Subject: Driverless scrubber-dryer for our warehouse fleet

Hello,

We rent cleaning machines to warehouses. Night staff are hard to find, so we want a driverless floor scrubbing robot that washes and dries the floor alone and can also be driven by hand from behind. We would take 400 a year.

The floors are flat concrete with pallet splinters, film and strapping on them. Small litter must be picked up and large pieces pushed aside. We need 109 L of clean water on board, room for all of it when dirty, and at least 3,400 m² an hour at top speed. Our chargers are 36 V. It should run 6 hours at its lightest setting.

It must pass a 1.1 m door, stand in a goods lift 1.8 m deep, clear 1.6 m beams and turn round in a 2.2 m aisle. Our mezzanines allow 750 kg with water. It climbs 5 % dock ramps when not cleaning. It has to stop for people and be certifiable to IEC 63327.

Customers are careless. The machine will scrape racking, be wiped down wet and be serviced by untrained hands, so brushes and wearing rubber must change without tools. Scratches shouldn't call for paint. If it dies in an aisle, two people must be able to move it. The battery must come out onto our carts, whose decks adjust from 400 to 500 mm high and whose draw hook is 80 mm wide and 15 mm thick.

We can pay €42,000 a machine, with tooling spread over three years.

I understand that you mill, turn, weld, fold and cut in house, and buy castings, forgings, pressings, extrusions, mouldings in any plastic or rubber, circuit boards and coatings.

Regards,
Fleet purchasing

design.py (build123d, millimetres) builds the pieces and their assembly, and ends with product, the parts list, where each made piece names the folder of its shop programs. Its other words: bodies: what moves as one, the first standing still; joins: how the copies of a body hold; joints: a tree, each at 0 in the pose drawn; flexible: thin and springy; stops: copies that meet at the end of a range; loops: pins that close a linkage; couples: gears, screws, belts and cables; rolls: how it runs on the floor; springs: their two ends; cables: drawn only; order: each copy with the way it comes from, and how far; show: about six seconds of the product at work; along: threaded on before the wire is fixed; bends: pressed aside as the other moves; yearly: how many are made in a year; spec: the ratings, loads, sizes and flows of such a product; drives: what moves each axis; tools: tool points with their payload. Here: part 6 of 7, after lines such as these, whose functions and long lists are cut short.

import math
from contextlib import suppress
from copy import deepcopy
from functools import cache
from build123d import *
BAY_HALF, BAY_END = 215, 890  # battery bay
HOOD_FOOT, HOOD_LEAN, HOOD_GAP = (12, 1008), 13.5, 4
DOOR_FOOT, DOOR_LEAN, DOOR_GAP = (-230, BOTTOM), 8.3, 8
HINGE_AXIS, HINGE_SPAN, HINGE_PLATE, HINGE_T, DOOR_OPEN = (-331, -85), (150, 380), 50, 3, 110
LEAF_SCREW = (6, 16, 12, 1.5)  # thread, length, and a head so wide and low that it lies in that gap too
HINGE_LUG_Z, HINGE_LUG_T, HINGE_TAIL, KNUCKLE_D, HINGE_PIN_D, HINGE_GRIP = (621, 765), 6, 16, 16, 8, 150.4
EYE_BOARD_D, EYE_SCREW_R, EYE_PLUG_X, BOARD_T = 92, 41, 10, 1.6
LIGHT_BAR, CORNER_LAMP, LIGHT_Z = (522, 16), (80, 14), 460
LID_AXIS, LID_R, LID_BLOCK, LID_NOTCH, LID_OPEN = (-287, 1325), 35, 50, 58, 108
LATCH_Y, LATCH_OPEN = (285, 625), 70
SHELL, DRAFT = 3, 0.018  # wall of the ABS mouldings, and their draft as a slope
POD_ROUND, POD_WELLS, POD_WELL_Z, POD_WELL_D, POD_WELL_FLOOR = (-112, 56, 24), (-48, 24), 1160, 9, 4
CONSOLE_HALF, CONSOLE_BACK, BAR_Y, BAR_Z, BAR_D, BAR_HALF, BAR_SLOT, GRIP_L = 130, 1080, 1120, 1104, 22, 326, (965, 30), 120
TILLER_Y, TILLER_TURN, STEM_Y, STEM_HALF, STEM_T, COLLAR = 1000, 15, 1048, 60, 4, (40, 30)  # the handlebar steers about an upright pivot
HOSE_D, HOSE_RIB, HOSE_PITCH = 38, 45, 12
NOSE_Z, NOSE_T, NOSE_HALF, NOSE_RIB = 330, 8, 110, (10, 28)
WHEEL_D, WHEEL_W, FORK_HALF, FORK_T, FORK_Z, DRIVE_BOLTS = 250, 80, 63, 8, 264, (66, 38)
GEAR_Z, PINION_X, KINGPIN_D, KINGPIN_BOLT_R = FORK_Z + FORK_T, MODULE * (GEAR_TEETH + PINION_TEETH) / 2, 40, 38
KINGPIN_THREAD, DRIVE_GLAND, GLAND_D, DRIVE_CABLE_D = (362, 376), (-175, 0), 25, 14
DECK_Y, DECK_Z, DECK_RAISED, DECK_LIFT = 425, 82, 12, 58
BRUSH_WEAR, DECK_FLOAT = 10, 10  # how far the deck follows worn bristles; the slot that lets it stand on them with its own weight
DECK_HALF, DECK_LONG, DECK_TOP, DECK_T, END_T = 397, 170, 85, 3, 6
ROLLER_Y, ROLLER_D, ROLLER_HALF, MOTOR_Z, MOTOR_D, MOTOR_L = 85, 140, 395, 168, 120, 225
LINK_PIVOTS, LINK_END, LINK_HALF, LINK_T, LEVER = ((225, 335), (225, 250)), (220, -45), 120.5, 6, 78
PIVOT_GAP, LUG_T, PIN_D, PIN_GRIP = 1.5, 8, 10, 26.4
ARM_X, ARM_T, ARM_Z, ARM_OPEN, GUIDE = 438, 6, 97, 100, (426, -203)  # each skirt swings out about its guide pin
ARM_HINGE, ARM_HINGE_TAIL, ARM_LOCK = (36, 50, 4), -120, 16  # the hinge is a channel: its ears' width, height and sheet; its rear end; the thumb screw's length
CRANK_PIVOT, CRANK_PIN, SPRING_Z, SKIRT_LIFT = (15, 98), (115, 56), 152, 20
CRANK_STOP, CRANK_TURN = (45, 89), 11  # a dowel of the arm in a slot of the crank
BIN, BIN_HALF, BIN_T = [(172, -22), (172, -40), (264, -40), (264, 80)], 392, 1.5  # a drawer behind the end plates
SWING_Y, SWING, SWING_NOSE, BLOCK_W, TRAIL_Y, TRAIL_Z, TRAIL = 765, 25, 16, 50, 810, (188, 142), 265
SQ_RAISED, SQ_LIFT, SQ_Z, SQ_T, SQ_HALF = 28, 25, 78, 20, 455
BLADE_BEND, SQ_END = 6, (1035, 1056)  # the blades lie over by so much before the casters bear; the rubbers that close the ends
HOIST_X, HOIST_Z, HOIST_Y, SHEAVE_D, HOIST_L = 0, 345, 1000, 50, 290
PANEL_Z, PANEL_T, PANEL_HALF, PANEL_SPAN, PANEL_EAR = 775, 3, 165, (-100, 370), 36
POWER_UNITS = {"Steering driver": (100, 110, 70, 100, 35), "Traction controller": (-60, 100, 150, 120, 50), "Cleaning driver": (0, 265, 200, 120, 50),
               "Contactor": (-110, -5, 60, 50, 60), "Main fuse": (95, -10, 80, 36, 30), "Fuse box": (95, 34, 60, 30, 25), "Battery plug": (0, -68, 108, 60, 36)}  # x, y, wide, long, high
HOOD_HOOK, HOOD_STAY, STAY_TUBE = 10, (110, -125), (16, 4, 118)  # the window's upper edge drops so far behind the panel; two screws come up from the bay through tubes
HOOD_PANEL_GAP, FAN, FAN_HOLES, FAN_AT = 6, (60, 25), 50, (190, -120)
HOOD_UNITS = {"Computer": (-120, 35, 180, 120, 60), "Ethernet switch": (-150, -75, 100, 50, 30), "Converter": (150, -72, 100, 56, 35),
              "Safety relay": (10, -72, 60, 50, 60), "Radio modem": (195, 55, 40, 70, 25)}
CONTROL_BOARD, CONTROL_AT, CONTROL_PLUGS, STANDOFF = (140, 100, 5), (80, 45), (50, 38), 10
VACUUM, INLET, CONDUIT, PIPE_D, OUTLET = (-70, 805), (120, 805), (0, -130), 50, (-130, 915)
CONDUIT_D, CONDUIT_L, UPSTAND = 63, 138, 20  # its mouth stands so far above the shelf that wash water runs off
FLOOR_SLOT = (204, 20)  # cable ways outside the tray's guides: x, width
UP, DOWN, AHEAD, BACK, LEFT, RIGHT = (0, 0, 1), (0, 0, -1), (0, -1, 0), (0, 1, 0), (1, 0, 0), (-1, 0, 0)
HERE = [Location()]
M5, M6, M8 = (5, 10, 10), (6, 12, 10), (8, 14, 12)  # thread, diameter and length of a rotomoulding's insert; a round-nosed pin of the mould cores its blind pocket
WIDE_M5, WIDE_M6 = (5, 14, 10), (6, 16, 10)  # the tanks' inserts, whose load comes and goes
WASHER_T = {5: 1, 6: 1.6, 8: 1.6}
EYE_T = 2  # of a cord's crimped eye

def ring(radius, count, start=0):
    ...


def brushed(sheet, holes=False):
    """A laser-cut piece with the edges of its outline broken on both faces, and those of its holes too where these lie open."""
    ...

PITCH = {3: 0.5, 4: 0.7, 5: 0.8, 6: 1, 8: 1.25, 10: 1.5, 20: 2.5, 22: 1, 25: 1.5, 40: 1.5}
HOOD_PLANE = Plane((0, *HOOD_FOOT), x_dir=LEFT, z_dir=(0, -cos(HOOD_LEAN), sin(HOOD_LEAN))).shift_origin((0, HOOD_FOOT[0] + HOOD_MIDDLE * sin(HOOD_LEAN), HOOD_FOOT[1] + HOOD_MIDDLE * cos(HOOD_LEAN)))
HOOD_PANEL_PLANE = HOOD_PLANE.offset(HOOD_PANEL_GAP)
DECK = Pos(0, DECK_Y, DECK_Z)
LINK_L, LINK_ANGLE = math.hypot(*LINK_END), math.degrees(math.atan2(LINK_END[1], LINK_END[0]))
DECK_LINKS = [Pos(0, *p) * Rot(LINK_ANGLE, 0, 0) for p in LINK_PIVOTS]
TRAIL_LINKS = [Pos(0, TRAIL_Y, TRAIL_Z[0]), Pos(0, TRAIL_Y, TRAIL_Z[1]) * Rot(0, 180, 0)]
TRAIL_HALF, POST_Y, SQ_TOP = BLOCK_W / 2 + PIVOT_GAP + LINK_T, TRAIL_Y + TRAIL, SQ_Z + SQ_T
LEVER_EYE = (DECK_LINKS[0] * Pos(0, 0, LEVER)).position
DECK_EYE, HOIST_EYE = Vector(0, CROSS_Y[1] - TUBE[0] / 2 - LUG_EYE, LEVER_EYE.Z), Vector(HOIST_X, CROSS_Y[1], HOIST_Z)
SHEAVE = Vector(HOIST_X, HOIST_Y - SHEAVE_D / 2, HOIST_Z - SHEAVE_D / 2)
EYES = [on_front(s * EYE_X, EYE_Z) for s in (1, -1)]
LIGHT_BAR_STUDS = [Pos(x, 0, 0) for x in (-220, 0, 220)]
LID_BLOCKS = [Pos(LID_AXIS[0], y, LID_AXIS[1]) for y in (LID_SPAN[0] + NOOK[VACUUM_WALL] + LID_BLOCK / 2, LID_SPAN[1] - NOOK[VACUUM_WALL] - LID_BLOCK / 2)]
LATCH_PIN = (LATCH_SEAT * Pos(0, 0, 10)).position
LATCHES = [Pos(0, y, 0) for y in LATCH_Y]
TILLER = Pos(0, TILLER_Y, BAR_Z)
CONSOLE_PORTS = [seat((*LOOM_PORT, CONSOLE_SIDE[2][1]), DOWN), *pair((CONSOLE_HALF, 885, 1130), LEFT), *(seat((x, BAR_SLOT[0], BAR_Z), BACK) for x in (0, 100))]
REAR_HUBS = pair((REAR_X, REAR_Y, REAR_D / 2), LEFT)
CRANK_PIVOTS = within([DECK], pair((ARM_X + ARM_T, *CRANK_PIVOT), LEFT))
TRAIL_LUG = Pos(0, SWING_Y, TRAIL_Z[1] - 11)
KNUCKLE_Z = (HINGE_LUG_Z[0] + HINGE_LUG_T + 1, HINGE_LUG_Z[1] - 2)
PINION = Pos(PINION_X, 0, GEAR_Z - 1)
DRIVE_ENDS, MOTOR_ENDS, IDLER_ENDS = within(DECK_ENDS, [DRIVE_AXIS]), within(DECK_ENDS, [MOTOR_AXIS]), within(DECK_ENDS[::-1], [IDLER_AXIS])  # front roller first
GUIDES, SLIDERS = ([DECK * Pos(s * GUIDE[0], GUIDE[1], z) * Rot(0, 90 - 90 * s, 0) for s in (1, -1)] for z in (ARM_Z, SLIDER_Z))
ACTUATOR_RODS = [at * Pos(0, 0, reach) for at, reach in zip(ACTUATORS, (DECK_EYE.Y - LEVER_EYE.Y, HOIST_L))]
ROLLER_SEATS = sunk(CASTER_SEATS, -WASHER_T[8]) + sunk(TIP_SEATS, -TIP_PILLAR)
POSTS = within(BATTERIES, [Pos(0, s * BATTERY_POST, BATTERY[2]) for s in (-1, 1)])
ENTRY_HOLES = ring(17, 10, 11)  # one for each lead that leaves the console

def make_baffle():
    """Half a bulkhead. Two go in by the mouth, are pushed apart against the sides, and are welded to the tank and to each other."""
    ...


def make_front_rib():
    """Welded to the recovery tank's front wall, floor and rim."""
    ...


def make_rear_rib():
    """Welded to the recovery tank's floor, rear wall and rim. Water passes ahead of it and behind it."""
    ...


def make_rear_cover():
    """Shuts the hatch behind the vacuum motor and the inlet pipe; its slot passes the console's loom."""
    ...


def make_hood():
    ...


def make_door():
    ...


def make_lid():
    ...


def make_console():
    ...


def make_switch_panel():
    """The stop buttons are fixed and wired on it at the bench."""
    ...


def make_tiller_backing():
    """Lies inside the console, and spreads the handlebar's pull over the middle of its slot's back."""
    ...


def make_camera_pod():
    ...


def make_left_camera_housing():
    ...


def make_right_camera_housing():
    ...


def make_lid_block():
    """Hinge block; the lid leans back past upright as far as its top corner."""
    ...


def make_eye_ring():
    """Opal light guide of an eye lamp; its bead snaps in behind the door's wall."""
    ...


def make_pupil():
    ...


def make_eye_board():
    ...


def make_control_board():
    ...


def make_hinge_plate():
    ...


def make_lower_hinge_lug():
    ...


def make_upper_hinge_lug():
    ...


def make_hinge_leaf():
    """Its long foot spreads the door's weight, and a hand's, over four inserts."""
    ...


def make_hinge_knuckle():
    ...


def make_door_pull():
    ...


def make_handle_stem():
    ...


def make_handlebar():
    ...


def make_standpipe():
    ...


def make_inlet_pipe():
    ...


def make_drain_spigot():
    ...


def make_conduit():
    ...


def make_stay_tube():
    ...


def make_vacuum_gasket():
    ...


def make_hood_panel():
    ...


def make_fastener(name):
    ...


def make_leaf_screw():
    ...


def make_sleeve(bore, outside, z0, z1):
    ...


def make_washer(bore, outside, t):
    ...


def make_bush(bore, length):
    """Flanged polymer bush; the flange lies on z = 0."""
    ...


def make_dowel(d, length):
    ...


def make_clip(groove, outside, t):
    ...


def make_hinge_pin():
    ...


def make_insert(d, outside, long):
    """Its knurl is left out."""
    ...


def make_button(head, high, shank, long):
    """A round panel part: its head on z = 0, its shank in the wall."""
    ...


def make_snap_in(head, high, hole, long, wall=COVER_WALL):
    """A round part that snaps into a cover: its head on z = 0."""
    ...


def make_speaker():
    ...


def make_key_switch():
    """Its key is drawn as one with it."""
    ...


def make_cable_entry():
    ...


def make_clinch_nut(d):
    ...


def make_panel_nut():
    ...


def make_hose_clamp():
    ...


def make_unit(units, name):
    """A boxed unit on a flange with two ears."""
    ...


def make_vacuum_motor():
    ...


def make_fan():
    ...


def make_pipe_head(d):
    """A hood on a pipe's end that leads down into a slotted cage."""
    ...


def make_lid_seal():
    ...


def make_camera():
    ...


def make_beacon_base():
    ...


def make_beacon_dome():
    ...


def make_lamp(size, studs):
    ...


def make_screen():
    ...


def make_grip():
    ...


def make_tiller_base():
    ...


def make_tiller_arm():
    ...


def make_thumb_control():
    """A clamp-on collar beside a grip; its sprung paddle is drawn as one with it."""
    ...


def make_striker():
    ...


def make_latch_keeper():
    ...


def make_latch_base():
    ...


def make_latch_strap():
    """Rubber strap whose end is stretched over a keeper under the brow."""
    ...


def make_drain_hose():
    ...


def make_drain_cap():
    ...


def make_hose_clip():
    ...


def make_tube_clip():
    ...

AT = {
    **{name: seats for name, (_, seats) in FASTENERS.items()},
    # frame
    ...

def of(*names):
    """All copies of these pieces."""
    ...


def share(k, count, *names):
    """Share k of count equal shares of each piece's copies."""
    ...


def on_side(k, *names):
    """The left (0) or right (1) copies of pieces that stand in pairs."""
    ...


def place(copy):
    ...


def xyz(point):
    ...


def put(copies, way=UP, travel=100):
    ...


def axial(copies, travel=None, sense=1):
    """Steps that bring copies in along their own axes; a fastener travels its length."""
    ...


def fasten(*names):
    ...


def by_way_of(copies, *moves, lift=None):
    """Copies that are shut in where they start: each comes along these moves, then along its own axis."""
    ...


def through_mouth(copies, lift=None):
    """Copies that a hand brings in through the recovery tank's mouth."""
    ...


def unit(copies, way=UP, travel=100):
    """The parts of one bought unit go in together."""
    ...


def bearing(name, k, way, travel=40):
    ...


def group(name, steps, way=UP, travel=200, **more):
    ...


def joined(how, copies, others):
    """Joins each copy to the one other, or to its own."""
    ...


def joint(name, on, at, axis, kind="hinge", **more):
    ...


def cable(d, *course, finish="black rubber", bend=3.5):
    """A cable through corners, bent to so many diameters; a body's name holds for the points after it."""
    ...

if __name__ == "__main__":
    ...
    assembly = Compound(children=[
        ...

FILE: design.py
        *[at * make_washer(8.4, 16, WASHER_T[8]) for at in AT["Seam washer"]],  # Seam washer
        *[at * make_fastener("Seam bolt") for at in AT["Seam bolt"]],  # Seam bolt
        *[at * make_sleeve(6.4, 18, 0, WASHER_T[6]) for at in AT["Tank washer"]],  # Tank washer
        *[at * make_insert(*WIDE_M6) for at in AT["Recovery insert"]],  # Recovery insert
        *[at * make_baffle() for at in AT["Baffle"]],  # Baffle
        *[at * make_front_rib() for at in AT["Front rib"]],  # Front rib
        *[at * make_rear_rib() for at in AT["Rear rib"]],  # Rear rib
        *[at * make_stay_tube() for at in AT["Stay tube"]],  # Stay tube
        *[at * make_standpipe() for at in AT["Standpipe"]],  # Standpipe
        *[at * make_inlet_pipe() for at in AT["Inlet pipe"]],  # Inlet pipe
        *[at * make_drain_spigot() for at in AT["Drain spigot"]],  # Drain spigot
        *[at * make_conduit() for at in AT["Conduit"]],  # Conduit
        *[at * make_pipe_head(PIPE_D) for at in AT["Float cage"]],  # Float cage
        *[at * make_pipe_head(HOSE_D) for at in AT["Strainer basket"]],  # Strainer basket
        *[at * make_vacuum_gasket() for at in AT["Vacuum gasket"]],  # Vacuum gasket
        *[at * make_vacuum_motor() for at in AT["Vacuum motor"]],  # Vacuum motor
        *[at * make_fastener("Vacuum screw") for at in AT["Vacuum screw"]],  # Vacuum screw
        brushed(make_rear_cover()),  # Rear cover-1
        *[at * make_fastener("Rear cover screw") for at in AT["Rear cover screw"]],  # Rear cover screw
        make_drain_hose(),  # Drain hose-1
        *[at * make_hose_clamp() for at in AT["Hose clamp"]],  # Hose clamp
        *[at * make_drain_cap() for at in AT["Drain cap"]],  # Drain cap
        make_hose_clip(),  # Hose clip-1
        make_tube_clip(),  # Tube clip-1
        *[at * make_fastener("Clip screw") for at in AT["Clip screw"]],  # Clip screw
        *[at * make_insert(*WIDE_M5) for at in AT["Clip insert"]],  # Clip insert
        *[at * make_insert(*M5) for at in AT["Keeper insert"]],  # Keeper insert
        make_lid(),  # Lid-1
        *[at * make_lid_seal() for at in AT["Lid seal"]],  # Lid seal
        *[at * make_lid_block() for at in AT["Lid block"]],  # Lid block
        *[at * make_fastener("Lid block screw") for at in AT["Lid block screw"]],  # Lid block screw
        *[at * make_dowel(PIN_D, 70) for at in AT["Lid pin"]],  # Lid pin
        *[at * make_sleeve(PIN_D + 0.2, 18, 0, 3.5) for at in AT["Lid washer"]],  # Lid washer
        *[at * make_latch_base() for at in AT["Latch base"]],  # Latch base
        *[at * make_latch_strap() for at in AT["Latch strap"]],  # Latch strap
        *[at * make_fastener("Latch screw") for at in AT["Latch screw"]],  # Latch screw
        *[at * make_insert(*M5) for at in AT["Lid insert"]],  # Lid insert
        *[at * make_latch_keeper() for at in AT["Latch keeper"]],  # Latch keeper
        *[at * make_sleeve(5.3, 14, 0, EYE_T) for at in AT["Stay eye"]],  # Stay eye
        *[at * make_fastener("Stay screw") for at in AT["Stay screw"]],  # Stay screw
        make_hood(),  # Hood-1
        *[at * make_insert(*M6) for at in AT["Hood insert"]],  # Hood insert
        *[at * make_fastener("Hood screw") for at in AT["Hood screw"]],  # Hood screw
        *[at * make_fan() for at in AT["Fan"]],  # Fan
        *[at * make_fastener("Fan screw") for at in AT["Fan screw"]],  # Fan screw
        *[at * make_hood_panel() for at in AT["Hood panel"]],  # Hood panel
        *[at * make_washer(6.4, 12, WASHER_T[6]) for at in AT["Hood panel washer"]],  # Hood panel washer
        *[at * make_fastener("Hood panel screw") for at in AT["Hood panel screw"]],  # Hood panel screw
        *[at * make_sleeve(6.4, 15, 0, HOOD_PANEL_GAP) for at in AT["Hood panel spacer"]],  # Hood panel spacer

        *[at * make_unit(HOOD_UNITS, "Computer") for at in AT["Computer"]],  # Computer
        *[at * make_unit(HOOD_UNITS, "Ethernet switch") for at in AT["Ethernet switch"]],  # Ethernet switch
        *[at * make_unit(HOOD_UNITS, "Converter") for at in AT["Converter"]],  # Converter
        *[at * make_unit(HOOD_UNITS, "Safety relay") for at in AT["Safety relay"]],  # Safety relay
        *[at * make_unit(HOOD_UNITS, "Radio modem") for at in AT["Radio modem"]],  # Radio modem
        *[at * make_fastener("Hood unit screw") for at in AT["Hood unit screw"]],  # Hood unit screw
        *[at * make_clinch_nut(5) for at in AT["Hood panel nut"]],  # Hood panel nut
        *[at * make_sleeve(3, 4.2, 0, STANDOFF) for at in AT["Standoff"]],  # Standoff
        *[at * make_control_board() for at in AT["Control board"]],  # Control board
        *[at * make_fastener("Board screw") for at in AT["Board screw"]],  # Board screw
        make_camera_pod(),  # Camera pod-1
        *[at * make_fastener("Pod screw") for at in AT["Pod screw"]],  # Pod screw
        *[at * make_fastener("Pod insert") for at in AT["Pod insert"]],  # Pod insert
        make_left_camera_housing(),  # Left camera housing-1
        make_right_camera_housing(),  # Right camera housing-1
        *[at * make_fastener("Housing screw") for at in AT["Housing screw"]],  # Housing screw
        *[at * make_camera() for at in AT["Camera"]],  # Camera
        *[at * make_fastener("Camera screw") for at in AT["Camera screw"]],  # Camera screw
        *[at * make_snap_in(POD_ROUND[2] + 4, 1.5, POD_ROUND[2], 20, SHELL) for at in AT["Colour camera"]],  # Colour camera
        *[at * make_beacon_base() for at in AT["Beacon base"]],  # Beacon base
        *[at * make_beacon_dome() for at in AT["Beacon dome"]],  # Beacon dome
        *[at * make_hinge_plate() for at in AT["Hinge plate"]],  # Hinge plate
        make_lower_hinge_lug(),  # Lower hinge lug-1
        make_upper_hinge_lug(),  # Upper hinge lug-1
        *[at * make_fastener("Hinge screw") for at in AT["Hinge screw"]],  # Hinge screw
        *[at * make_insert(*WIDE_M5) for at in AT["Hinge insert"]],  # Hinge insert
        brushed(make_hinge_leaf()),  # Hinge leaf-1
        *[at * make_hinge_knuckle() for at in AT["Hinge knuckle"]],  # Hinge knuckle
        *[at * make_bush(HINGE_PIN_D, 10) for at in AT["Hinge bush"]],  # Hinge bush
        *[at * make_hinge_pin() for at in AT["Hinge pin"]],  # Hinge pin
        *[at * make_clip(6, 12, 0.7) for at in AT["Hinge clip"]],  # Hinge clip
        make_door(),  # Door-1
        *[at * make_insert(*M5) for at in AT["Door insert"]],  # Door insert
        *[at * make_fastener("Door screw") for at in AT["Door screw"]],  # Door screw
        *[at * make_insert(*M6) for at in AT["Leaf insert"]],  # Leaf insert
        *[at * make_leaf_screw() for at in AT["Leaf screw"]],  # Leaf screw
        make_door_pull(),  # Door pull-1
        *[at * make_snap_in(20, DOOR_GAP / 2, 12, 9) for at in AT["Catch magnet"]],  # Catch magnet
        *[at * make_striker() for at in AT["Striker"]],  # Striker
        *[at * make_eye_ring() for at in AT["Eye ring"]],  # Eye ring
        *[at * make_pupil() for at in AT["Pupil"]],  # Pupil
        *[at * make_eye_board() for at in AT["Eye board"]],  # Eye board
        *[at * make_fastener("Eye screw") for at in AT["Eye screw"]],  # Eye screw
        *[at * make_lamp(LIGHT_BAR, LIGHT_BAR_STUDS) for at in AT["Light bar"]],  # Light bar
        *[at * make_lamp(CORNER_LAMP, HERE) for at in AT["Corner lamp"]],  # Corner lamp
        make_console(),  # Console-1
        *[at * make_fastener("Console screw") for at in AT["Console screw"]],  # Console screw
        *[at * make_screen() for at in AT["Touchscreen"]],  # Touchscreen
        *[at * make_fastener("Screen screw") for at in AT["Screen screw"]],  # Screen screw
        *[at * make_fastener("Screen insert") for at in AT["Screen insert"]],  # Screen insert
        *[at * make_switch_panel() for at in AT["Switch panel"]],  # Switch panel
        *[at * make_fastener("Switch panel screw") for at in AT["Switch panel screw"]],  # Switch panel screw
        *[at * make_button(40, 30, 22, 40) for at in AT["Stop button"]],  # Stop button
        *[at * make_key_switch() for at in AT["Key switch"]],  # Key switch
        *[at * make_panel_nut() for at in AT["Panel nut"]],  # Panel nut
        *[at * make_speaker() for at in AT["Speaker"]],  # Speaker
        *[at * make_cable_entry() for at in AT["Cable entry"]],  # Cable entry
        *[at * make_tiller_base() for at in AT["Tiller base"]],  # Tiller base
        *[at * make_tiller_arm() for at in AT["Tiller arm"]],  # Tiller arm
        *[at * make_fastener("Tiller screw") for at in AT["Tiller screw"]],  # Tiller screw
        make_tiller_backing(),  # Tiller backing-1
        *[at * make_clinch_nut(6) for at in AT["Tiller nut"]],  # Tiller nut
        make_handle_stem(),  # Handle stem-1
        *[at * make_fastener("Stem screw") for at in AT["Stem screw"]],  # Stem screw
        *[at * make_handlebar() for at in AT["Handlebar"]],  # Handlebar
        *[at * make_thumb_control() for at in AT["Throttle"]],  # Throttle
        *[at * make_thumb_control() for at in AT["Hold-to-run switch"]],  # Hold-to-run switch
        *[at * make_grip() for at in AT["Grip"]],  # Grip
    ])

# ---------------------------------------------------------------- product
STEEL, STAINLESS, SHEET_AL, BAR_AL = "mild steel S235", "stainless steel 304", "aluminium 5052-H32", "aluminium 6061-T6"
GREY, GREY_PAINT, BLACK, BLACK_PLASTIC = "#4c4c4e plastic", "#4c4c4e paint", "black paint", "black plastic"
BLACK_RUBBER, RED, ZINC, BRIGHT = "black rubber", "#f0452c rubber", "zinc steel", "steel"
WHEEL_DRIVE = "wheel hub motor 36 V 850 W with 25:1 gearbox, encoder and spring brake with hand release, 250 x 80"
STEERING_MOTOR, BRUSH_MOTOR = "worm gear motor 36 V 150 W, 40:1, with pilot, keyed shaft and hexagon socket for turning by hand", "brush motor 36 V 600 W, 2100 rpm"
ACTUATOR, ENCODER = "self-locking linear actuator 36 V 60 W, 2500 N, with position potentiometer and adjustable limit switches", "hollow-shaft absolute encoder 12, 24 V"
LATCH, BEACON_LAMP = "rubber draw latch", "amber LED beacon 12 V 3 W, 22 mm panel mount"
REAR_TYRE = "press-on polyurethane tyre 184 x 58 on a steel band, for a 160 hub"
TILLER_UNIT = "spring-centred tiller pivot with Hall angle sensor, 5 V"
SIDES, ROLLERS, WAYS = ("left", "right"), ("front", "rear"), (Vector(LEFT), Vector(RIGHT))
IDLERS = ("left caster", "right caster", "left wall roller", "right wall roller")
DECK_LOW, DECK_DOWN, DECK_UP = (round(math.degrees(math.asin((LINK_END[1] + rise) / LINK_L)) - LINK_ANGLE, 1) for rise in (-DECK_RAISED - BRUSH_WEAR, -DECK_RAISED, DECK_LIFT))
TRAIL_LOW, TRAIL_DOWN, TRAIL_UP = (round(math.degrees(math.asin(rise / TRAIL)), 1) for rise in (-SQ_RAISED - BLADE_BEND, -SQ_RAISED, SQ_LIFT))
UNLOCKED = 360 * ARM_LOCK // PITCH[6]

bodies = {
    "frame": [],
    "steering": of("Kingpin", "Steering bearing inner ring", "Lock nut", "Steering gear", "Stop sleeve", "Stop bolt", "Fork top", "Fork leg", "Kingpin bolt", "Wheel drive", "Wheel drive bolt",
                   "Encoder hub", "Encoder set screw"),
    "traction": of("Drive wheel"),
    "pinion": of("Pinion", "Pinion key", "Pinion washer", "Pinion screw", "Steering motor shaft"),
    **{f"{s} wheel": share(k, 2, "Wheel hub", "Tyre", "Tyre band", "Wheel bearing outer ring") for k, s in enumerate(SIDES)},
    "deck lift": share(0, 2, "Deck link", "Deck bush") + of("Lift lever"),
    "lower deck link": share(1, 2, "Deck link", "Deck bush"),
    "deck actuator": ["Actuator-1"],
    "deck rod": ["Actuator rod-1", "Actuator pin-3", "Actuator clip-3"],
    "deck": of("Deck housing", "End plate", "Motor shroud", "Shroud screw", "Shroud nut", "Deck tower", "Apron", "Apron screw", "Apron nut", "Bearing housing", "Flange screw", "Roller bearing outer ring", "Brush motor", "Brush motor screw", "Belt",
               "Belt cover", "Belt cover screw", "Belt cover washer", "Idler bearing inner ring", "Idler stub", "Idler door", "Idler screw", "Idler door screw", "Spray bar", "Spray boss", "Spray bar screw", "Spray bar plug",
               "Solenoid valve", "Bin sill", "Bin rail", "Skirt hinge", "Skirt hinge screw", "Skirt hinge washer", "Skirt hinge bush", "Arm pillar")
    + share(1, 4, "Deck pivot") + share(3, 4, "Deck pivot"),
    **{f"{s} brush": share(k, 2, "Brush", "Drive shaft", "Drive pin", "Roller pulley", "Roller key", "Roller circlip", "Roller bearing inner ring", "Idler plug", "Idler spring", "Idler bearing outer ring") for k, s in enumerate(ROLLERS)},
    **{f"{s} rotor": share(k, 2, "Brush motor shaft", "Motor pulley", "Motor key", "Motor circlip") for k, s in enumerate(ROLLERS)},
    "bin": of("Debris bin", "Bin end", "Bin front"),
    **{f"{s} lock": on_side(k, "Arm lock") for k, s in enumerate(SIDES)},
    **{f"{s} arm": on_side(k, "Skirt arm", "Crank stop", "Crank pivot", "Skirt spring", "Guide block", "Guide screw", "Guide set screw", "Guide pin", "Guide clip") for k, s in enumerate(SIDES)},
    **{f"{s} slider": on_side(k, "Skirt slider", "Slider screw") for k, s in enumerate(SIDES)},
    **{f"{s} skirt": of(*(f"{s.title()} skirt{layer}" for layer in (" carrier", "", " strap"))) + on_side(k, "Skirt screw", "Skirt nut", "Strap latch") for k, s in enumerate(SIDES)},
    **{f"{s} crank": on_side(k, "Skirt crank", "Crank bush", "Crank pin") for k, s in enumerate(SIDES)},
    "swing": of("Swing block", "Swing bush") + share(0, 4, "Trail pivot") + share(2, 4, "Trail pivot"),
    "squeegee lift": share(0, 2, "Trailing link", "Trail bush"),
    "lower trailing link": share(1, 2, "Trailing link", "Trail bush"),
    "squeegee": of("Squeegee post", "Post bolt", "Squeegee carrier", "Squeegee body", "Squeegee knob", "Rear blade", "Rear band", "Front blade", "Front band", "Squeegee end", "Blade screw", "Blade washer", "Hose sleeve",
                   "Jack screw", "Jack nut", "Caster pin", "Caster washer", "Caster nut",
                   "Roller pin", "Roller pillar", "Left wing bracket", "Right wing bracket", "Wing bolt", "Wing", "Wing bracket nut") + of("Flat thumb screw")[:6] + share(1, 4, "Trail pivot") + share(3, 4, "Trail pivot"),
    **{name: [roller] for name, roller in zip(IDLERS, of("Roller"))},
    "hoist": ["Actuator rod-2", "Actuator pin-4", "Actuator clip-4"],
    "sheave": of("Sheave"),
    "door": of("Door", "Door insert", "Hinge leaf", "Hinge knuckle", "Hinge bush", "Leaf insert", "Leaf screw", "Door screw", "Door pull", "Catch magnet", "Eye ring", "Pupil", "Eye board", "Eye screw", "Light bar", "Corner lamp")
    + share(1, 2, "Stay eye", "Stay screw"),
    "tiller": of("Tiller arm", "Handle stem", "Stem screw", "Handlebar", "Throttle", "Hold-to-run switch", "Grip"),
    "lid": of("Lid", "Lid insert", "Latch base", "Latch screw") + share(0, 2, "Stay eye", "Stay screw"),
    **{f"{s} latch": [strap] for s, strap in zip(ROLLERS, of("Latch strap"))},
}

# Screws in tapped metal, but for the thumb screws, and the axle nuts are set with threadlocker, and the valve's stud with thread sealant.
# Every thread in the two tanks, and each that bears a load in a cover, is a knurled insert, set hot into a moulded blind boss.
# The lid's two nylon spacers are picked at assembly, in steps of 0.5, to leave it 1 of end play between its blocks.
joins = [
    *joined("weld", of("End tube", "Cross tube", "Floor plate", "Nose bracket", "Left hanger") + ["Axle leg-1"], ["Rail-1"]),
    *joined("weld", of("End tube", "Cross tube", "Floor plate", "Nose bracket", "Right hanger") + ["Axle leg-2"], ["Rail-2"]),
    *joined("weld", of("Rail sleeve"), 3 * of("Rail")), *joined("weld", of("Nose rib"), of("Nose bracket")), *joined("press", of("Cable keeper"), of("Sheave lug")),
    *joined("crimp", of("Rivet nut"), [f"End tube-{k}" for k in (1, 1, 2, 2, 1, 1)]), *joined("crimp", of("Small rivet nut"), 2 * ["Cross tube-1"] + 2 * ["Rail-2"]),
    *joined("press", of("Floor nut", "Long edging", "Short edging", "Floor grommet"), of("Floor plate")), *joined("weld", of("Tray guide", "Tray stop"), of("Floor plate")),
    *joined("weld", of("Link bracket"), ["Cross tube-1"]), *joined("weld", of("Actuator lug"), ["Cross tube-2"]),
    *joined("weld", of("Axle leg", "Swing stop"), of("Axle beam")), ["Sheave lug-1", "End tube-2", "weld"],
    *joined("press", of("Tyre band"), of("Wheel hub")), *joined("press", of("Wheel bearing outer ring"), sorted(2 * of("Wheel hub"))),
    *joined("press", of("Steering bearing outer ring"), of("Steering housing")), *joined("press", of("Steering bearing inner ring"), of("Kingpin")),
    *joined("weld", of("Fork leg"), of("Fork top")), ["Lift lever-1", "Deck link-1", "weld"], *joined("weld", of("End plate", "Deck tower", "Bin rail"), of("Deck housing")),
    *joined("press", of("Shroud nut"), of("Deck housing")), *joined("weld", of("End plate"), of("Bin sill")), *joined("weld", of("Strap latch"), of("Left skirt strap", "Right skirt strap")),
    *joined("press", of("Skirt hinge bush"), 2 * of("Skirt hinge")), *joined("press", of("Crank stop"), of("Skirt arm")),
    *joined("press", of("Deck bush"), sorted(4 * of("Deck link"))), *joined("press", of("Trail bush"), sorted(4 * of("Trailing link"))),
    *joined("press", of("Crank bush"), of("Skirt crank")), *joined("press", of("Swing bush"), of("Swing block")),
    *joined("snap", of("Actuator clip", "Swing clip", "Hinge clip", "Guide clip", "Roller circlip", "Motor circlip"), of("Actuator pin", "Swing pin", "Hinge pin", "Guide pin", "Drive shaft", "Brush motor shaft")),
    *joined("press", of("Roller bearing outer ring"), sorted(2 * of("Bearing housing"))), *joined("press", of("Roller bearing inner ring"), sorted(2 * of("Drive shaft"))),
    *joined("press", of("Drive pin", "Idler spring", "Idler bearing outer ring", "Idler bearing inner ring"), of("Drive shaft", "Idler plug", "Idler plug", "Idler stub")),
    *joined("weld", of("Spray boss"), of("Spray bar")),
    *joined("press", of("Spray bar plug"), of("Spray bar")), *joined("weld", of("Bin end", "Bin front"), of("Debris bin")), ["Hose sleeve-1", "Squeegee body-1", "weld"],
    *joined("press", of("Bumper insert", "Scanner bracket insert", "Lip rail insert"), of("Bumper")), *joined("glue", of("Lip rail", "Ribbon switch"), of("Bumper lip")), ["Diverter wall-1", "Diverter plate-1", "weld"],
    *joined("press", of("Diverter nut"), of("Diverter wall")), *joined("press", of("Wing bracket nut"), 2 * of("Left wing bracket", "Right wing bracket")),
    *joined("press", of("Guard insert"), 3 * of("Left guard", "Right guard")), *joined("snap", of("Drain valve", "Drain elbow"), of("Right guard", "Bumper")),
    *joined("press", of("Shut-off valve", "Drain tee"), of("Outlet fitting", "Strainer")),
    *joined("press", of("Filler cap", "Tank insert", "Panel insert", "Hinge insert") + ["Tank grommet-1"], of("Solution tank")), *joined("weld", of("Outlet fitting", "Sight elbow"), of("Solution tank")),
    *joined("rests", of("Battery"), of("Battery tray")), *joined("press", of("Battery boot"), sorted(2 * of("Battery"))), *joined("press", of("Level switch"), of("Tank grommet")), *joined("press", of("Power panel nut"), of("Power panel")),
    *joined("weld", of("Battery stop", "Tie rod"), of("Battery tray")), *joined("glue", of("Slide tape"), of("Battery tray")), *joined("clamp", of("Hose clamp"), of("Drain hose")),
    *joined("press", of("Recovery insert", "Clip insert", "Keeper insert", "Lid seal") + ["Tank grommet-2"], of("Recovery tank")), *joined("weld", on_side(0, "Baffle"), on_side(1, "Baffle")),
    *joined("weld", of("Baffle", "Front rib", "Rear rib", "Stay tube", "Standpipe", "Inlet pipe", "Drain spigot", "Conduit"), of("Recovery tank")),
    *joined("press", of("Float cage", "Strainer basket", "Drain hose", "Drain cap", "Lid pin"), of("Standpipe", "Inlet pipe", "Drain spigot", "Drain hose", "Lid block")),
    *joined("press", of("Lid insert"), of("Lid")), *joined("press", of("Hood insert", "Pod insert"), of("Hood")), *joined("press", of("Standoff", "Hood panel nut"), of("Hood panel")), ["Colour camera-1", "Camera pod-1", "snap"],
    ["Beacon dome-1", "Beacon base-1", "glue"],  # the beacon is bought whole
    *joined("weld", of("Lower hinge lug", "Upper hinge lug", "Hinge knuckle"), of("Hinge plate", "Hinge leaf")), *joined("press", of("Hinge bush"), of("Hinge knuckle")),
    *joined("press", of("Door insert", "Leaf insert"), of("Door")), *joined("snap", of("Catch magnet", "Eye ring", "Light bar", "Corner lamp"), of("Door")), *joined("glue", of("Pupil"), of("Eye ring")),
    *joined("press", of("Screen insert"), of("Console")), *joined("press", of("Tiller nut"), of("Tiller backing")), *joined("snap", of("Speaker", "Cable entry"), of("Console")),
    ["Handlebar-1", "Handle stem-1", "weld"], *joined("press", of("Grip"), of("Handlebar")), *joined("clamp", of("Throttle", "Hold-to-run switch"), of("Handlebar")),
]

joints = [
    joint("steering", "frame", (0, 0, NOSE_Z), UP, range=[-90, 90]),
    joint("traction", "steering", (0, 0, WHEEL_D / 2), LEFT),
    joint("pinion", "frame", PINION.position, UP),
    *(joint(f"{s} wheel", "frame", at.position, LEFT) for s, at in zip(SIDES, REAR_HUBS)),
    joint("deck lift", "frame", DECK_LINKS[0].position, LEFT, range=[DECK_LOW, DECK_UP]),
    joint("lower deck link", "frame", DECK_LINKS[1].position, LEFT),
    joint("deck", "deck lift", (DECK_LINKS[0] * Pos(0, LINK_L, 0)).position, LEFT),
    joint("deck actuator", "frame", DECK_EYE, LEFT),
    joint("deck rod", "deck actuator", LEVER_EYE, AHEAD, "slide"),
    *(joint(f"{s} brush", "deck", at.position, way) for s, at, way in zip(ROLLERS, DRIVE_ENDS, WAYS)),
    *(joint(f"{s} rotor", "deck", at.position, way) for s, at, way in zip(ROLLERS, MOTOR_ENDS, WAYS)),
    *(joint(f"{s} lock", "deck", at.position, way, "screw", pitch=PITCH[6], range=[0, UNLOCKED], comes_out=True) for s, at, way in zip(SIDES, AT["Arm lock"], WAYS)),
    *(joint(f"{s} arm", "deck", at.position, axis, range=[0, ARM_OPEN], after={f"{s} lock": UNLOCKED}, holds_by="hand") for s, at, axis in zip(SIDES, GUIDES, (DOWN, UP))),
    joint("bin", "deck", (DECK * Pos(DECK_HALF, *BIN[1])).position, LEFT, "slide", range=[0, 2 * DECK_HALF], after={"left lock": UNLOCKED, "left arm": ARM_OPEN}, comes_out=True),
    *(joint(f"{s} slider", f"{s} arm", at.position, UP, "slide", range=[0, SKIRT_LIFT]) for s, at in zip(SIDES, SLIDERS)),
    *(joint(f"{s} skirt", f"{s} slider", at.position, LEFT) for s, at in zip(SIDES, AT["Slider screw"])),
    *(joint(f"{s} crank", f"{s} arm", at.position, LEFT, range=[0, CRANK_TURN]) for s, at in zip(SIDES, CRANK_PIVOTS)),
    joint("swing", "frame", TRAIL_LUG.position, UP, range=[-SWING, SWING], holds_by="load"),
    joint("squeegee lift", "swing", TRAIL_LINKS[0].position, LEFT, range=[TRAIL_LOW, TRAIL_UP]),
    joint("lower trailing link", "swing", TRAIL_LINKS[1].position, LEFT),
    joint("squeegee", "squeegee lift", (0, POST_Y, TRAIL_Z[0]), LEFT),
    *(joint(name, "squeegee", at.position, at.z_axis.direction) for name, at in zip(IDLERS, ROLLER_SEATS)),
    joint("hoist", "frame", ACTUATOR_RODS[1].position, AHEAD, "slide"),
    joint("sheave", "frame", SHEAVE, LEFT),
    joint("tiller", "frame", TILLER.position, UP, range=[-TILLER_TURN, TILLER_TURN], holds_by="hand"),
    joint("door", "frame", (*HINGE_AXIS, KNUCKLE_Z[0]), DOWN, range=[0, DOOR_OPEN], holds_by=of("Catch magnet", "Striker")),
    *(joint(f"{s} latch", "lid", (at * Pos(LATCH_PIN)).position, AHEAD, range=[0, LATCH_OPEN], holds_by=share(k, 2, "Latch strap", "Latch keeper")) for k, (s, at) in enumerate(zip(ROLLERS, LATCHES))),
    joint("lid", "frame", LID_BLOCKS[0].position, AHEAD, range=[0, LID_OPEN], after={f"{s} latch": LATCH_OPEN for s in ROLLERS}, holds_by="hand"),
]


def wheel_steps(k):
    way = WAYS[k]
    return [*put(on_side(k, "Stub axle"), way, 50), *put(on_side(k, "Axle nut"), -way, 30),
            *group(f"{SIDES[k]} wheel", [*put(on_side(k, "Wheel hub"), way, 70), *unit(on_side(k, "Tyre", "Tyre band"), -way, 70), *bearing("Wheel bearing", 2 * k, -way), *put(on_side(k, "Wheel spacer"), way, 50),
                                         *bearing("Wheel bearing", 2 * k + 1, way)], way, 60)]


def brush_steps(k):
    way, own = WAYS[k], lambda *names: share(k, 2, *names)
    pulley = lambda name: [*put(own(f"{name} key"), place(f"{name} key-{k + 1}").x_axis.direction, 5), *put(own(f"{name} pulley"), way, 25), *put(own(f"{name} circlip"), way, 5)]
    return [*group(f"{ROLLERS[k]} spindle", [*put(own("Drive shaft")), *axial(own("Drive pin"), 50), *bearing("Roller bearing", 2 * k, way, 70), *put(own("Bearing housing"), way, 70),
                                             *bearing("Roller bearing", 2 * k + 1, way)], way, 80),
            *axial(own("Flange screw")), *pulley("Roller"), *unit(own("Brush motor", "Brush motor shaft"), -way, 40), *axial(own("Brush motor screw")), *pulley("Motor"),
            *put(own("Belt"), way, 25), *put(own("Belt cover"), way, 40), *axial(own("Belt cover washer"), 5), *axial(own("Belt cover screw")), *put(own("Brush"), -way, 820),
            *group(f"{ROLLERS[k]} idler", [*put(own("Idler plug")), *put(own("Idler spring"), way, 10), *bearing("Idler bearing", k, -way), *put(own("Idler stub", "Idler door"), -way, 30), *axial(own("Idler screw"))], -way, 40),
            *axial(own("Idler door screw"), 12)]


def skirt_steps(k):
    way, own, name = WAYS[k], lambda *names: on_side(k, *names), SIDES[k].title()
    strap = group(f"{SIDES[k]} strap", [*put(of(f"{name} skirt strap")), *put(own("Strap latch"), place(f"Strap latch-{k + 1}").y_axis.direction, 40)], UP, 110)
    return [*group(f"{SIDES[k]} skirt hinge", [*put(own("Skirt hinge")), *axial(own("Skirt hinge bush"), 8)], way, 20), *axial(own("Skirt hinge washer"), 5), *axial(own("Skirt hinge screw")), *axial(own("Arm pillar"), 10),
            *group(f"{SIDES[k]} arm", [*put(own("Guide block", "Skirt arm", "Crank stop"), way, 20), *axial(own("Guide screw"))], way, 60), *put(own("Skirt slider"), way, 60),
            *axial(own("Guide pin"), 110), *put(own("Guide clip"), -place(f"Guide clip-{k + 1}").x_axis.direction, 16), *axial(own("Guide set screw")), *axial(own("Arm lock"), 20),
            *group(f"{SIDES[k]} crank", [*put(own("Skirt crank")), *axial(own("Crank bush"), 10)], way, 20), *axial(own("Crank pivot"), 20), *put(own("Skirt spring"), way, 30),
            *group(f"{SIDES[k]} skirt", [*put(of(f"{name} skirt carrier", f"{name} skirt"), way, 30), *strap, *axial(own("Skirt screw"), 18), *axial(own("Skirt nut"), 10)], way, 40), *axial(own("Slider screw", "Crank pin"), 16)]


def link_steps(name, bushes, k, way):
    return group(f"{name.lower()} {k + 1}", [*put(share(k, 2, name)), *axial(share(k, 2, bushes), 8), *(put(of("Lift lever")) if (name, k) == ("Deck link", 0) else [])], way, 100)


def pin_steps(k):
    return [*axial([f"Actuator pin-{k + 1}"], 35), *put([f"Actuator clip-{k + 1}"], -place(f"Actuator clip-{k + 1}").x_axis.direction, 16)]


order = [
    *put(["Rail-1"]), *put(of("Cross tube", "Nose bracket") + ["Rail-2"], RIGHT), *put(["End tube-1"], AHEAD), *put(["End tube-2"], BACK), *axial(of("Rail sleeve"), 75),
    *group("floor", [*put(of("Floor plate")), *axial(of("Floor nut"), 5), *put(of("Tray guide", "Tray stop"))]),
    *put(of("Left hanger", "Right hanger", "Link bracket", "Actuator lug", "Sheave lug", "Axle leg", "Nose rib"), DOWN), *put(of("Axle beam"), AHEAD), *put(of("Swing stop"), DOWN),
    *axial(of("Rivet nut", "Small rivet nut", "Cable keeper"), 30), *put(of("Long edging", "Short edging", "Floor grommet"), UP, 20), *by_way_of(of("Cable gland"), [150, 0, 0], [0, 0, 200], lift=20),
    *axial(of("Gland nut"), 20),
    *wheel_steps(0), *wheel_steps(1), *axial(of("Wheel cap"), 15), *fasten("Wheel bolt"),
    *put(of("Steering housing"), UP, 160), *fasten("Steering housing bolt", "Stop screw"),
    # The lower bearing is pressed on at the bench, with the kingpin's flange on the anvil; the upper one goes on last, with an anvil under that flange.
    *group("kingpin", [*put(of("Kingpin")), *bearing("Steering bearing", 0, UP, 110)], DOWN, 110), *bearing("Steering bearing", 1, UP, 70),
    *put(of("Lock nut", "Encoder pillar"), UP, 40), *unit(of("Steering encoder", "Encoder hub"), UP, 80), *fasten("Encoder screw", "Encoder set screw"),
    *unit(of("Steering motor", "Steering motor shaft"), UP, 190), *fasten("Steering motor screw"), *put(of("Pinion key"), LEFT, 6), *put(of("Pinion", "Pinion washer"), DOWN, 40), *fasten("Pinion screw"),
    *group("steering gear", [*put(of("Steering gear", "Stop sleeve"), UP, 30), *fasten("Stop bolt")], DOWN, 60), *put(of("Pinion guard"), DOWN, 70), *fasten("Pinion guard screw"),
    *group("fork", put(of("Fork top", "Fork leg"), DOWN), DOWN, 20), *fasten("Kingpin bolt"),
    *unit(of("Wheel drive", "Drive wheel"), DOWN, 200), *(step for bolt in of("Wheel drive bolt") for step in by_way_of([bolt], [0, place(bolt).position.Y, 0], [0, 0, -200])),
    *group("strainer", put(of("Strainer", "Drain tee"), LEFT, 20), BACK, 30), *put(of("Pump"), LEFT, 30), *by_way_of(of("Strainer screw"), [0, 80, 0], [0, 0, -400]), *fasten("Pump screw"),
    *group("hoist", [*unit(["Actuator-2", "Actuator rod-2"]), *put(of("Actuator saddle"), BACK, 120)], path=[[0, 0, -35], [-60, 0, 0], [0, -190, 0], [0, 0, -400]]),
    *fasten("Saddle screw"), *pin_steps(1), *pin_steps(3), *put(of("Sheave"), LEFT, 30), *axial(of("Sheave pin"), 32),
    *unit(["Actuator-1", "Actuator rod-1"], DOWN), *pin_steps(0), *link_steps("Deck link", "Deck bush", 0, DOWN), *axial(share(0, 4, "Deck pivot"), 20), *pin_steps(2),
    *link_steps("Deck link", "Deck bush", 1, DOWN), *axial(share(2, 4, "Deck pivot"), 20),
    *group("deck", [*put(of("Deck housing", "Deck tower")), *put(["End plate-1"], LEFT), *put(["End plate-2"], RIGHT), *axial(of("Shroud nut"), 5), *put(of("Bin sill", "Bin rail"), BACK, 130),
                    *put(of("Apron"), AHEAD), *fasten("Apron screw"), *axial(of("Apron nut"), 10),
                    *group("spray bar", [*put(of("Spray bar", "Spray boss")), *axial(of("Spray bar plug"), 15)], DOWN, 130), *fasten("Spray bar screw"), *put(of("Solenoid valve"), UP, 20),
                    *brush_steps(0), *brush_steps(1), *put(of("Motor shroud"), UP, 160), *fasten("Shroud screw"),
                    *group("bin", [*put(of("Debris bin")), *put(of("Bin front"), LEFT), *put(of("Bin end"), RIGHT)], LEFT, 800), *skirt_steps(0), *skirt_steps(1)], DOWN, 300),
    *by_way_of(share(1, 4, "Deck pivot") + share(3, 4, "Deck pivot"), [0, 270, 0], [0, 0, -400], lift=20),
    *group("swing block", [*put(of("Swing block")), *axial(of("Swing bush"), 15)], BACK, 60), *axial(of("Swing pin"), 155), *put(of("Swing clip"), -place("Swing clip-1").x_axis.direction, 22),
    *link_steps("Trailing link", "Trail bush", 0, BACK), *link_steps("Trailing link", "Trail bush", 1, BACK),
    *group("squeegee carrier", [*put(of("Squeegee carrier", "Squeegee post")), *fasten("Post bolt"), *axial(of("Caster washer") + share(0, 2, "Roller"), 25), *axial(of("Caster pin"), 42), *axial(of("Caster nut"), 15),
                                *fasten("Jack screw"), *axial(of("Jack nut"), 12)], BACK, 60),
    *axial(of("Trail pivot"), 25),
    *group("squeegee", [*put(of("Squeegee body", "Hose sleeve")), *put(of("Rear blade", "Rear band"), BACK), *put(of("Front blade", "Front band"), AHEAD, 30),
                        *put(["Squeegee end-1"], LEFT), *put(["Squeegee end-2"], RIGHT), *axial(of("Blade washer")[:2], 5), *axial(of("Flat thumb screw")[:2], 18), *axial(of("Blade screw"), 18),
                        *(step for k, s in enumerate(SIDES) for step in group(f"{s} wing bracket", [*put(of(f"{s.title()} wing bracket")), *axial(on_side(k, "Wing bracket nut"), 5)])), *fasten("Wing bolt"), *put(["Wing-1"], LEFT), *put(["Wing-2"], RIGHT),
                        *axial(of("Blade washer")[2:], 5), *axial(of("Flat thumb screw")[2:6], 18),
                        *axial(of("Roller pillar") + share(1, 2, "Roller"), 25), *axial(of("Roller pin"), 32)], DOWN, 120), *axial(of("Squeegee knob"), 25),
    *group("solution tank", [*put(of("Solution tank")), *axial(of("Tank insert", "Panel insert", "Hinge insert"), 25), *put(of("Sight elbow"), BACK, 20),
                             *axial(of("Filler cap", "Outlet fitting", "Striker") + ["Tank grommet-1", "Level switch-1"], 85)]),
    *(step for k, way in enumerate(WAYS) for step in by_way_of(on_side(k, "Tank bolt washer"), xyz(way * 40), lift=1) + by_way_of(on_side(k, "Tank bolt"), xyz(way * 300))), *put(of("Shut-off valve"), DOWN, 70),
    *group("recovery tank", [*put(of("Recovery tank")), *axial(of("Recovery insert", "Clip insert", "Keeper insert"), 30), *axial(["Tank grommet-2", "Level switch-2"], 85),
                             *put(of("Standpipe", "Inlet pipe", "Drain spigot", "Stay tube"), DOWN, 380), *put(of("Conduit"), UP, 150), *put(of("Bearer"), DOWN), *axial(of("Bearer washer"), 5), *fasten("Bearer screw"),
                             *({"put": [rib], "path": [[0, 250, -4], [0, 0, 500]]} for rib in of("Front rib")), {"put": of("Rear rib"), "path": [[0, -60, 0], [0, -190, 12], [0, 0, 500]]},
                             *({"put": [half], "path": [[-120 * s, 0, 0], [0, 0, 450]]} for half, s in zip(of("Baffle"), 2 * (1, -1))),
                             *through_mouth(of("Float cage", "Strainer basket"), 25), *put(of("Lid seal"), UP, 20)], UP, 260),
    *axial(of("Seam washer"), 5), *fasten("Seam bolt"), *({"put": [copy], "path": [[0, 0, -20], [0, 500, 0]]} for copy in of("Vacuum gasket", "Vacuum motor")), *by_way_of(of("Vacuum screw"), [0, 0, -200], [0, 500, 0]),
    *put(of("Rear cover"), BACK, 160), *axial(share(1, 2, "Panel washer"), 5), *fasten("Rear cover screw"), *group("drain hose", [*put(["Drain hose-1", "Hose clamp-1"], UP, 20), *axial(["Hose clamp-2"], 100), *axial(of("Drain cap"), 40)], DOWN, 35), *put(of("Hose clip"), DOWN, 20), *put(of("Tube clip"), BACK, 20), *fasten("Clip screw"),
    *axial(of("Hood panel spacer"), 5),
    *group("hood panel", [*put(of("Hood panel")), *axial(of("Hood panel nut"), 5), *axial(of("Standoff"), 12, -1), *axial(of(*HOOD_UNITS, "Control board"), 20), *fasten("Hood unit screw", "Board screw")], HOOD_PLANE.z_dir, 30),
    *axial(of("Hood panel washer"), 5), *fasten("Hood panel screw"),
    *group("hood", [*put(of("Hood")), *axial(of("Hood insert"), 15), *fasten("Pod insert"), *by_way_of(of("Fan"), [0, 250, 0], lift=60), *fasten("Fan screw"),
                    *unit(of("Beacon base", "Beacon dome"), UP, 20), *by_way_of(["Panel nut-4"], [0, 0, -120], [0, 200, 0], lift=10),
                    *group("camera pod", [*put(of("Camera pod")), *axial(of("Camera")[:3] + of("Colour camera"), 70), *axial(of("Camera screw")[:6])], AHEAD, 60), *axial(of("Pod screw"), 80)],
           path=[xyz(HOOD_PLANE.y_dir * (HOOD_HOOK + 2)), xyz(HOOD_PLANE.z_dir * 180)]),
    *axial(of("Tank washer")[:2], 5), *fasten("Hood screw"),
    *group("power panel", [*put(of("Power panel")), *axial(of("Power panel nut"), 5), *put(of(*POWER_UNITS)), *fasten("Power unit screw")], path=[[0, 0, -120], [0, -700, 0]]),
    *by_way_of(share(0, 2, "Panel washer") + of("Panel screw"), [0, -700, 0], lift=40),
    *group("battery pack", [*put(of("Battery tray", "Battery stop", "Tie rod")), *put(of("Slide tape"), DOWN), *put(of("Battery"), UP, 320), *put(of("Battery boot", "Hold-down", "Hold-down washer", "Hold-down nut"), UP, 40)], AHEAD, 1000),
    *by_way_of(of("Tray washer", "Tray screw"), [0, -200, 0], lift=90),
    *(step for k, s in enumerate(SIDES) for step in group(f"{s} camera", [*put(of(f"{s.title()} camera housing")), *axial([f"Camera-{4 + k}"], 30), *axial(share(3 + k, 5, "Camera screw"))], WAYS[k])),
    *fasten("Housing screw"),
    *group("console", [*put(of("Console")), *fasten("Screen insert"), *axial(of("Key switch", "Speaker", "Cable entry"), 45), *by_way_of(["Panel nut-3"], [0, 150, 0], lift=60)], BACK),
    *axial(of("Tank washer")[2:], 250), *axial(of("Console screw"), 250),
    *group("tiller backing", [*put(of("Tiller backing")), *axial(of("Tiller nut"), 5)], path=[[0, -5, 0], [0, 0, 170], [0, 200, 0]]),
    *unit(of("Tiller base", "Tiller arm"), BACK, 130), *fasten("Tiller screw"), *axial(of("Touchscreen"), 45), *fasten("Screen screw"),
    *group("switch panel", [*put(of("Switch panel")), *axial(of("Stop button") + of("Panel nut")[:2], 45)], BACK), *fasten("Switch panel screw"),
    *group("handlebar", [*put(of("Handle stem")), *put(of("Handlebar"), LEFT, 450), *axial(of("Throttle", "Hold-to-run switch", "Grip"), 160)], BACK), *fasten("Stem screw"),
    *group("lid", [*put(of("Lid")), *axial(of("Lid insert"), 15), *axial(share(0, 2, "Stay eye", "Stay screw"), 12),
                   *(step for k, way in enumerate((AHEAD, BACK)) for step in group(f"lid hinge {k + 1}", put(share(k, 2, "Lid block", "Lid pin"), way, 75) + axial(share(k, 2, "Lid washer"), 25), way, 75))]),
    *fasten("Lid block screw"), *(step for k in range(2) for step in unit(share(k, 2, "Latch base", "Latch strap"), LEFT, 40)), *fasten("Latch screw"), *axial(of("Latch keeper"), 25),
    *group("left guard", [*put(of("Left guard")), *axial(on_side(0, "Guard insert"), 15)], LEFT),
    *group("right guard", [*put(of("Right guard", "Drain valve")), *axial(on_side(1, "Guard insert"), 15)], RIGHT), *by_way_of(of("Guard bolt"), [0, 400, 0]),
    *put(of("Fascia"), AHEAD), *fasten("Fascia screw"),
    *group("bumper", [*put(of("Bumper")), *axial(of("Bumper insert", "Scanner bracket insert", "Lip rail insert"), 15),
                      *group("scanner", [*put(of("Scanner bracket")), {"put": of("Scanner"), "path": [[0, 0, -2], [0, -200, 0]]}, *fasten("Scanner screw")]), *by_way_of(of("Scanner bracket screw"), [0, -200, 0]),
                      *group("bumper lip", put(of("Bumper lip", "Ribbon switch", "Lip rail"), DOWN), AHEAD, 150), *fasten("Lip rail screw")], AHEAD, 500), *fasten("Bumper bolt"),
    *(step for k, way in enumerate((AHEAD, BACK)) for step in [*group(f"{ROLLERS[k]} lidar", [*put(share(k, 2, "Lidar bracket")), *put(share(k, 2, "Lidar guard"), way), *put(share(k, 2, "Lidar"), way),
                                                                                               *axial(share(k, 2, "Lidar screw"))], way)]), *fasten("Lidar bracket screw"),
    *group("diverter", [*put(of("Diverter wall", "Diverter plate")), *axial(of("Diverter nut"), 5), *put(of("Diverter strip", "Diverter band"), AHEAD), *axial(of("Flat thumb screw")[6:], 18)], DOWN, 30),
    *fasten("Diverter bolt"), *(step for k, way in enumerate(WAYS) for step in by_way_of(on_side(k, "Hanger nut"), xyz(way * 200), lift=13)), *put(of("Drain elbow"), DOWN, 15),
    *(step for k, lug in enumerate(of("Lower hinge lug", "Upper hinge lug")) for step in group(f"hinge plate {k + 1}", put([f"Hinge plate-{k + 1}", lug], RIGHT), RIGHT)), *fasten("Hinge screw"),

    *group("door", [*put(of("Door")), *axial(of("Door insert", "Leaf insert"), 15), *axial(share(1, 2, "Stay eye", "Stay screw"), 12),
                    *(step for k in range(2) for step in group(f"{SIDES[k]} eye", [*axial(share(k, 2, "Eye ring", "Pupil"), 25), *axial(share(k, 2, "Eye board"), 10, -1), *axial(share(k, 2, "Eye screw"))],
                                                           EYES[k].z_axis.direction, 45)),
                    *axial(of("Light bar", "Corner lamp", "Catch magnet"), 15), *put(of("Door pull"), BACK),
                    *group("hinge leaf", [*put(of("Hinge leaf", "Hinge knuckle"), LEFT), *axial(of("Hinge bush"), 15)], BACK), *axial(of("Leaf screw"), LEAF_SCREW[1] + 2), *fasten("Door screw")],
           (-1, -1, 0), 300, turn={"at": [*HINGE_AXIS, 0], "axis": DOWN, "angle": 30}),
    *axial(of("Hinge pin"), 160), *put(of("Hinge clip"), -place("Hinge clip-1").x_axis.direction, 14),
]


def hood_port(name, u=0, v=0):
    """A lead's last two points, into the top of a unit under the hood."""
    x, y, _, _, high = HOOD_UNITS.get(name, (*CONTROL_AT, 0, 0, STANDOFF + BOARD_T + 7 - PANEL_T))
    return [HOOD_PANEL_PLANE.from_local_coords((x + u, y + v, h)) for h in (101, PANEL_T + high)]


def riser(k, z):
    """Lane k up the conduit: fourteen round its wall and seven inside them."""
    u, v = (*ring(23.5, 14), *ring(12.5, 7))[k]
    return [(CONDUIT[0] + u, CONDUIT[1] + v, level) for level in (z, HOOD_FOOT[1] + UPSTAND + 35)]


def behind(at, *depths):
    return [(at * Pos(0, 0, -depth)).position for depth in depths]


def from_console(k):
    """Down through hole k of the console's cable entry, and forward under the bearers."""
    (u, v), port = ENTRY_HOLES[k], CONSOLE_PORTS[0].position
    lane = 10 + 7 * sorted(x for x, _ in ENTRY_HOLES).index(u)
    x, y = port.X + u, port.Y + v
    return [(x, y, port.Z + 50), (x, y, LOOM_Z), (x, BAY_END - 5, LOOM_Z), (lane, BAY_END - 55, LOOM_Z), (lane, PANEL_SPAN[1] + 30, LOOM_Z)]


def to_hood(k, lane, *port):
    """From the console to a unit under the hood."""
    course = from_console(k)
    return [*course[:-1], (course[-1][0], -20, LOOM_Z), *riser(lane, LOOM_Z), *hood_port(*port)]


def from_collar(s):
    """From the left (1) or right (-1) thumb control, in along the handlebar."""
    x = s * (BAR_HALF - GRIP_L - 2 - COLLAR[1] / 2)
    return [(x, BAR_Y - COLLAR[0] / 2, BAR_Z), (x, BAR_Y - 38, BAR_Z), (s * 80, BAR_Y - 38, BAR_Z)]


def neck(x):
    """Down the console, ahead of the handlebar's slot."""
    return [(x, 945, 1110), (x, 945, 1040)]


LOOM_Z, WAY_X, (PLUG_X, PLUG_Y), MAIN_LEAD = 841, FLOOR_SLOT[0], CONTROL_PLUGS, 13
LUGS = [at.position + Vector(0, 0, 17) for at in POSTS]

# Supply: six 6 V batteries in series, 36 V 275 Ah, by 50 mm2 leads through the 350 A plug and the 200 A fuse: 205 A at most. Each thin lead has its return core.
#   The lightest setting draws 31 A (brushes 400 W, vacuum 380, traction 250, the rest 100): 6.4 h on the usable 200 Ah. All name plates together are 76 A: under 3 h.
# Behind the 250 A contactor:
#   36 V, 90 A: traction controller -> wheel drive (motor 60 A peak, brake and encoder in one 14 mm cable).
#   36 V, 100 A: cleaning driver -> two brush motors (40 A peak each), vacuum motor, two actuators, pump, water valve.
#     It reads both float switches and each actuator's potentiometer, and holds the lifts at set heights; the limit switches are set at the ends of each lift's range.
# Ahead of the contactor, from the fuse box:
#   36 V, 15 A, by the 20 A fuse: steering driver -> steering motor and steering encoder. So the tiller steers a robot that is pushed with its drives off.
#   36 V, by the 5 A fuse: the logic of traction controller and cleaning driver. Through it they precharge their capacitors before the contactor closes.
#   36 V, 8 A, by the 10 A fuse: converter. The key switch carries only the 20 mA of its remote on input.
#     24 V, 6 A from the converter: computer, Ethernet switch, modem, fan, safety relay and, from its terminals, both lidars.
#     Power over Ethernet from the switch, 11 of 30 W: scanner, touchscreen. 5 V from the computer: cameras, tiller sensor, throttle.
#     12 V, 4 A from the converter: control board -> eyes, light bar, corner lamps, beacon, and the two speakers in series.
# Commands: one CAN bus from the computer by the traction controller and the steering driver to the cleaning driver, terminated at both ends; it also wakes the drivers.
# The safety relay reads both lidars, both stop buttons, the ribbon switch, the key switch, the hold-to-run switch and the contactor's mirror contact. It cuts off in two channels:
#   first the safe-torque-off inputs of all three drivers and the traction controller's safe brake output, so that brake and valve close;
#   then, 50 ms later and without load, the contactor. Either stops the robot alone; a welded contact bars the next start. The computer stays on.
# Key at automatic: the lidars' fields stop the robot before it touches anything; stop buttons and ribbon switch back them up.
# Key at manual: the relay's field-select cores switch the rear lidar to a field that leaves out the operator's place, and the drives run only while the hold-to-run switch is pressed.
#   The wheel follows the tiller and the throttle. Without any power, a key in the steering motor straightens the wheel and the lever on the brake frees it.
# Speed, torque and braking ramp fall with the steering angle, to 0.1 g across the wheels' triangle.
cables = [  # courses
    *(cable(MAIN_LEAD, "frame", LUGS[k] + Vector(0, 13, 0), LUGS[k + 1] - Vector(0, 13, 0)) for k in (1, 3, 7, 9)),
    cable(MAIN_LEAD, "frame", LUGS[5] - Vector(13, 0, 0), LUGS[11] + Vector(13, 0, 0)),
    *(cable(MAIN_LEAD, "frame", lug + Vector(0, 0, 10), (lug.X, lug.Y, 797), (s * 40, -98, 797), finish=colour) for s, lug, colour in ((1, LUGS[0], RED), (-1, LUGS[6], BLACK_RUBBER))),
    cable(MAIN_LEAD, "frame", (54, -76, 794), (115, -76, 794), (115, -28, 794), finish=RED),
    cable(MAIN_LEAD, "frame", (55, -10, 790), (-80, -10, 790), finish=RED),
    cable(MAIN_LEAD, "frame", (-110, 20, 805), (-110, 40, 805), finish=RED),
    cable(MAIN_LEAD, "frame", (-20, -38, 804), (-20, 40, 804)),
    # main fuse to fuse box; from this to the steering driver and to the traction controller's logic; logic supply and safe torque off on to the cleaning driver
    *(cable(7, "frame", (*a, 790), (*b, 790)) for a, b in (((110, 8), (110, 19)), ((85, 49), (85, 60)), ((65, 45), (15, 45)), ((-20, 160), (-20, 205)))),
    *(cable(11, "frame", (x, 160, 800), (x, 205, 800), finish=colour) for x, colour in ((-70, RED), (-50, BLACK_RUBBER))),
    # Below its gland the drive's cable lies in a level loop of 520, bent to four diameters; full lock takes 300.
    cable(DRIVE_CABLE_D, "frame", (-135, 60, 805), (-WAY_X, 60, 805), (-WAY_X, 0, 560), (-WAY_X, 0, 425), (*DRIVE_GLAND, 380), (*DRIVE_GLAND, 256),
          (-212, -70, 255), (-212, -160, 253), (-98, -160, 251), (-98, -70, 249), "steering", (-140, 0, 248), (-140, 0, 190), bend=4),
    cable(8, "frame", (135, 75, 797), (WAY_X, 75, 797), (WAY_X, 20, 500), (WAY_X, 20, 370), (PINION_X + 40, 20, 370)),
    cable(5, "frame", (135, 90, 797), (WAY_X, 90, 797), (WAY_X, 90, 390), (0, 90, 390), (0, 29, 390)),
    *(cable(10, "frame", (s * 100, 285, 805), (s * WAY_X, 285, 805), (s * WAY_X, 285, 340), "deck", (s * WAY_X, 300, 250), (s * WAY_X, DECK_Y - MOTOR_D / 2, 250)) for s in (1, -1)),
    cable(6, "frame", (100, 310, 805), (WAY_X, 310, 805), (WAY_X, 310, DECK_EYE.Z), (52, 310, DECK_EYE.Z), "deck actuator", (52, DECK_EYE.Y - 185, DECK_EYE.Z)),
    cable(5, "frame", (-100, 315, 805), (-WAY_X, 315, 805), (-WAY_X, 315, 407), (-WAY_X, 397, 407)),
    cable(5, "frame", (-100, 250, 805), (-WAY_X, 250, 805), (-WAY_X, 250, 330), (-270, 270, 300), "deck", (-285, 310, 190), (-254, 310, 190)),
    cable(6, "frame", (-90, 325, 800), (-90, 400, 800), (-160, 780, 760), (-160, 790, HOIST_Z + 30), (-52, 810, HOIST_Z), (-52, HOIST_EYE.Y + 185, HOIST_Z)),
    cable(8, "frame", (VACUUM[0], 325, 800), (VACUUM[0], VACUUM[1] - 70, 800)),
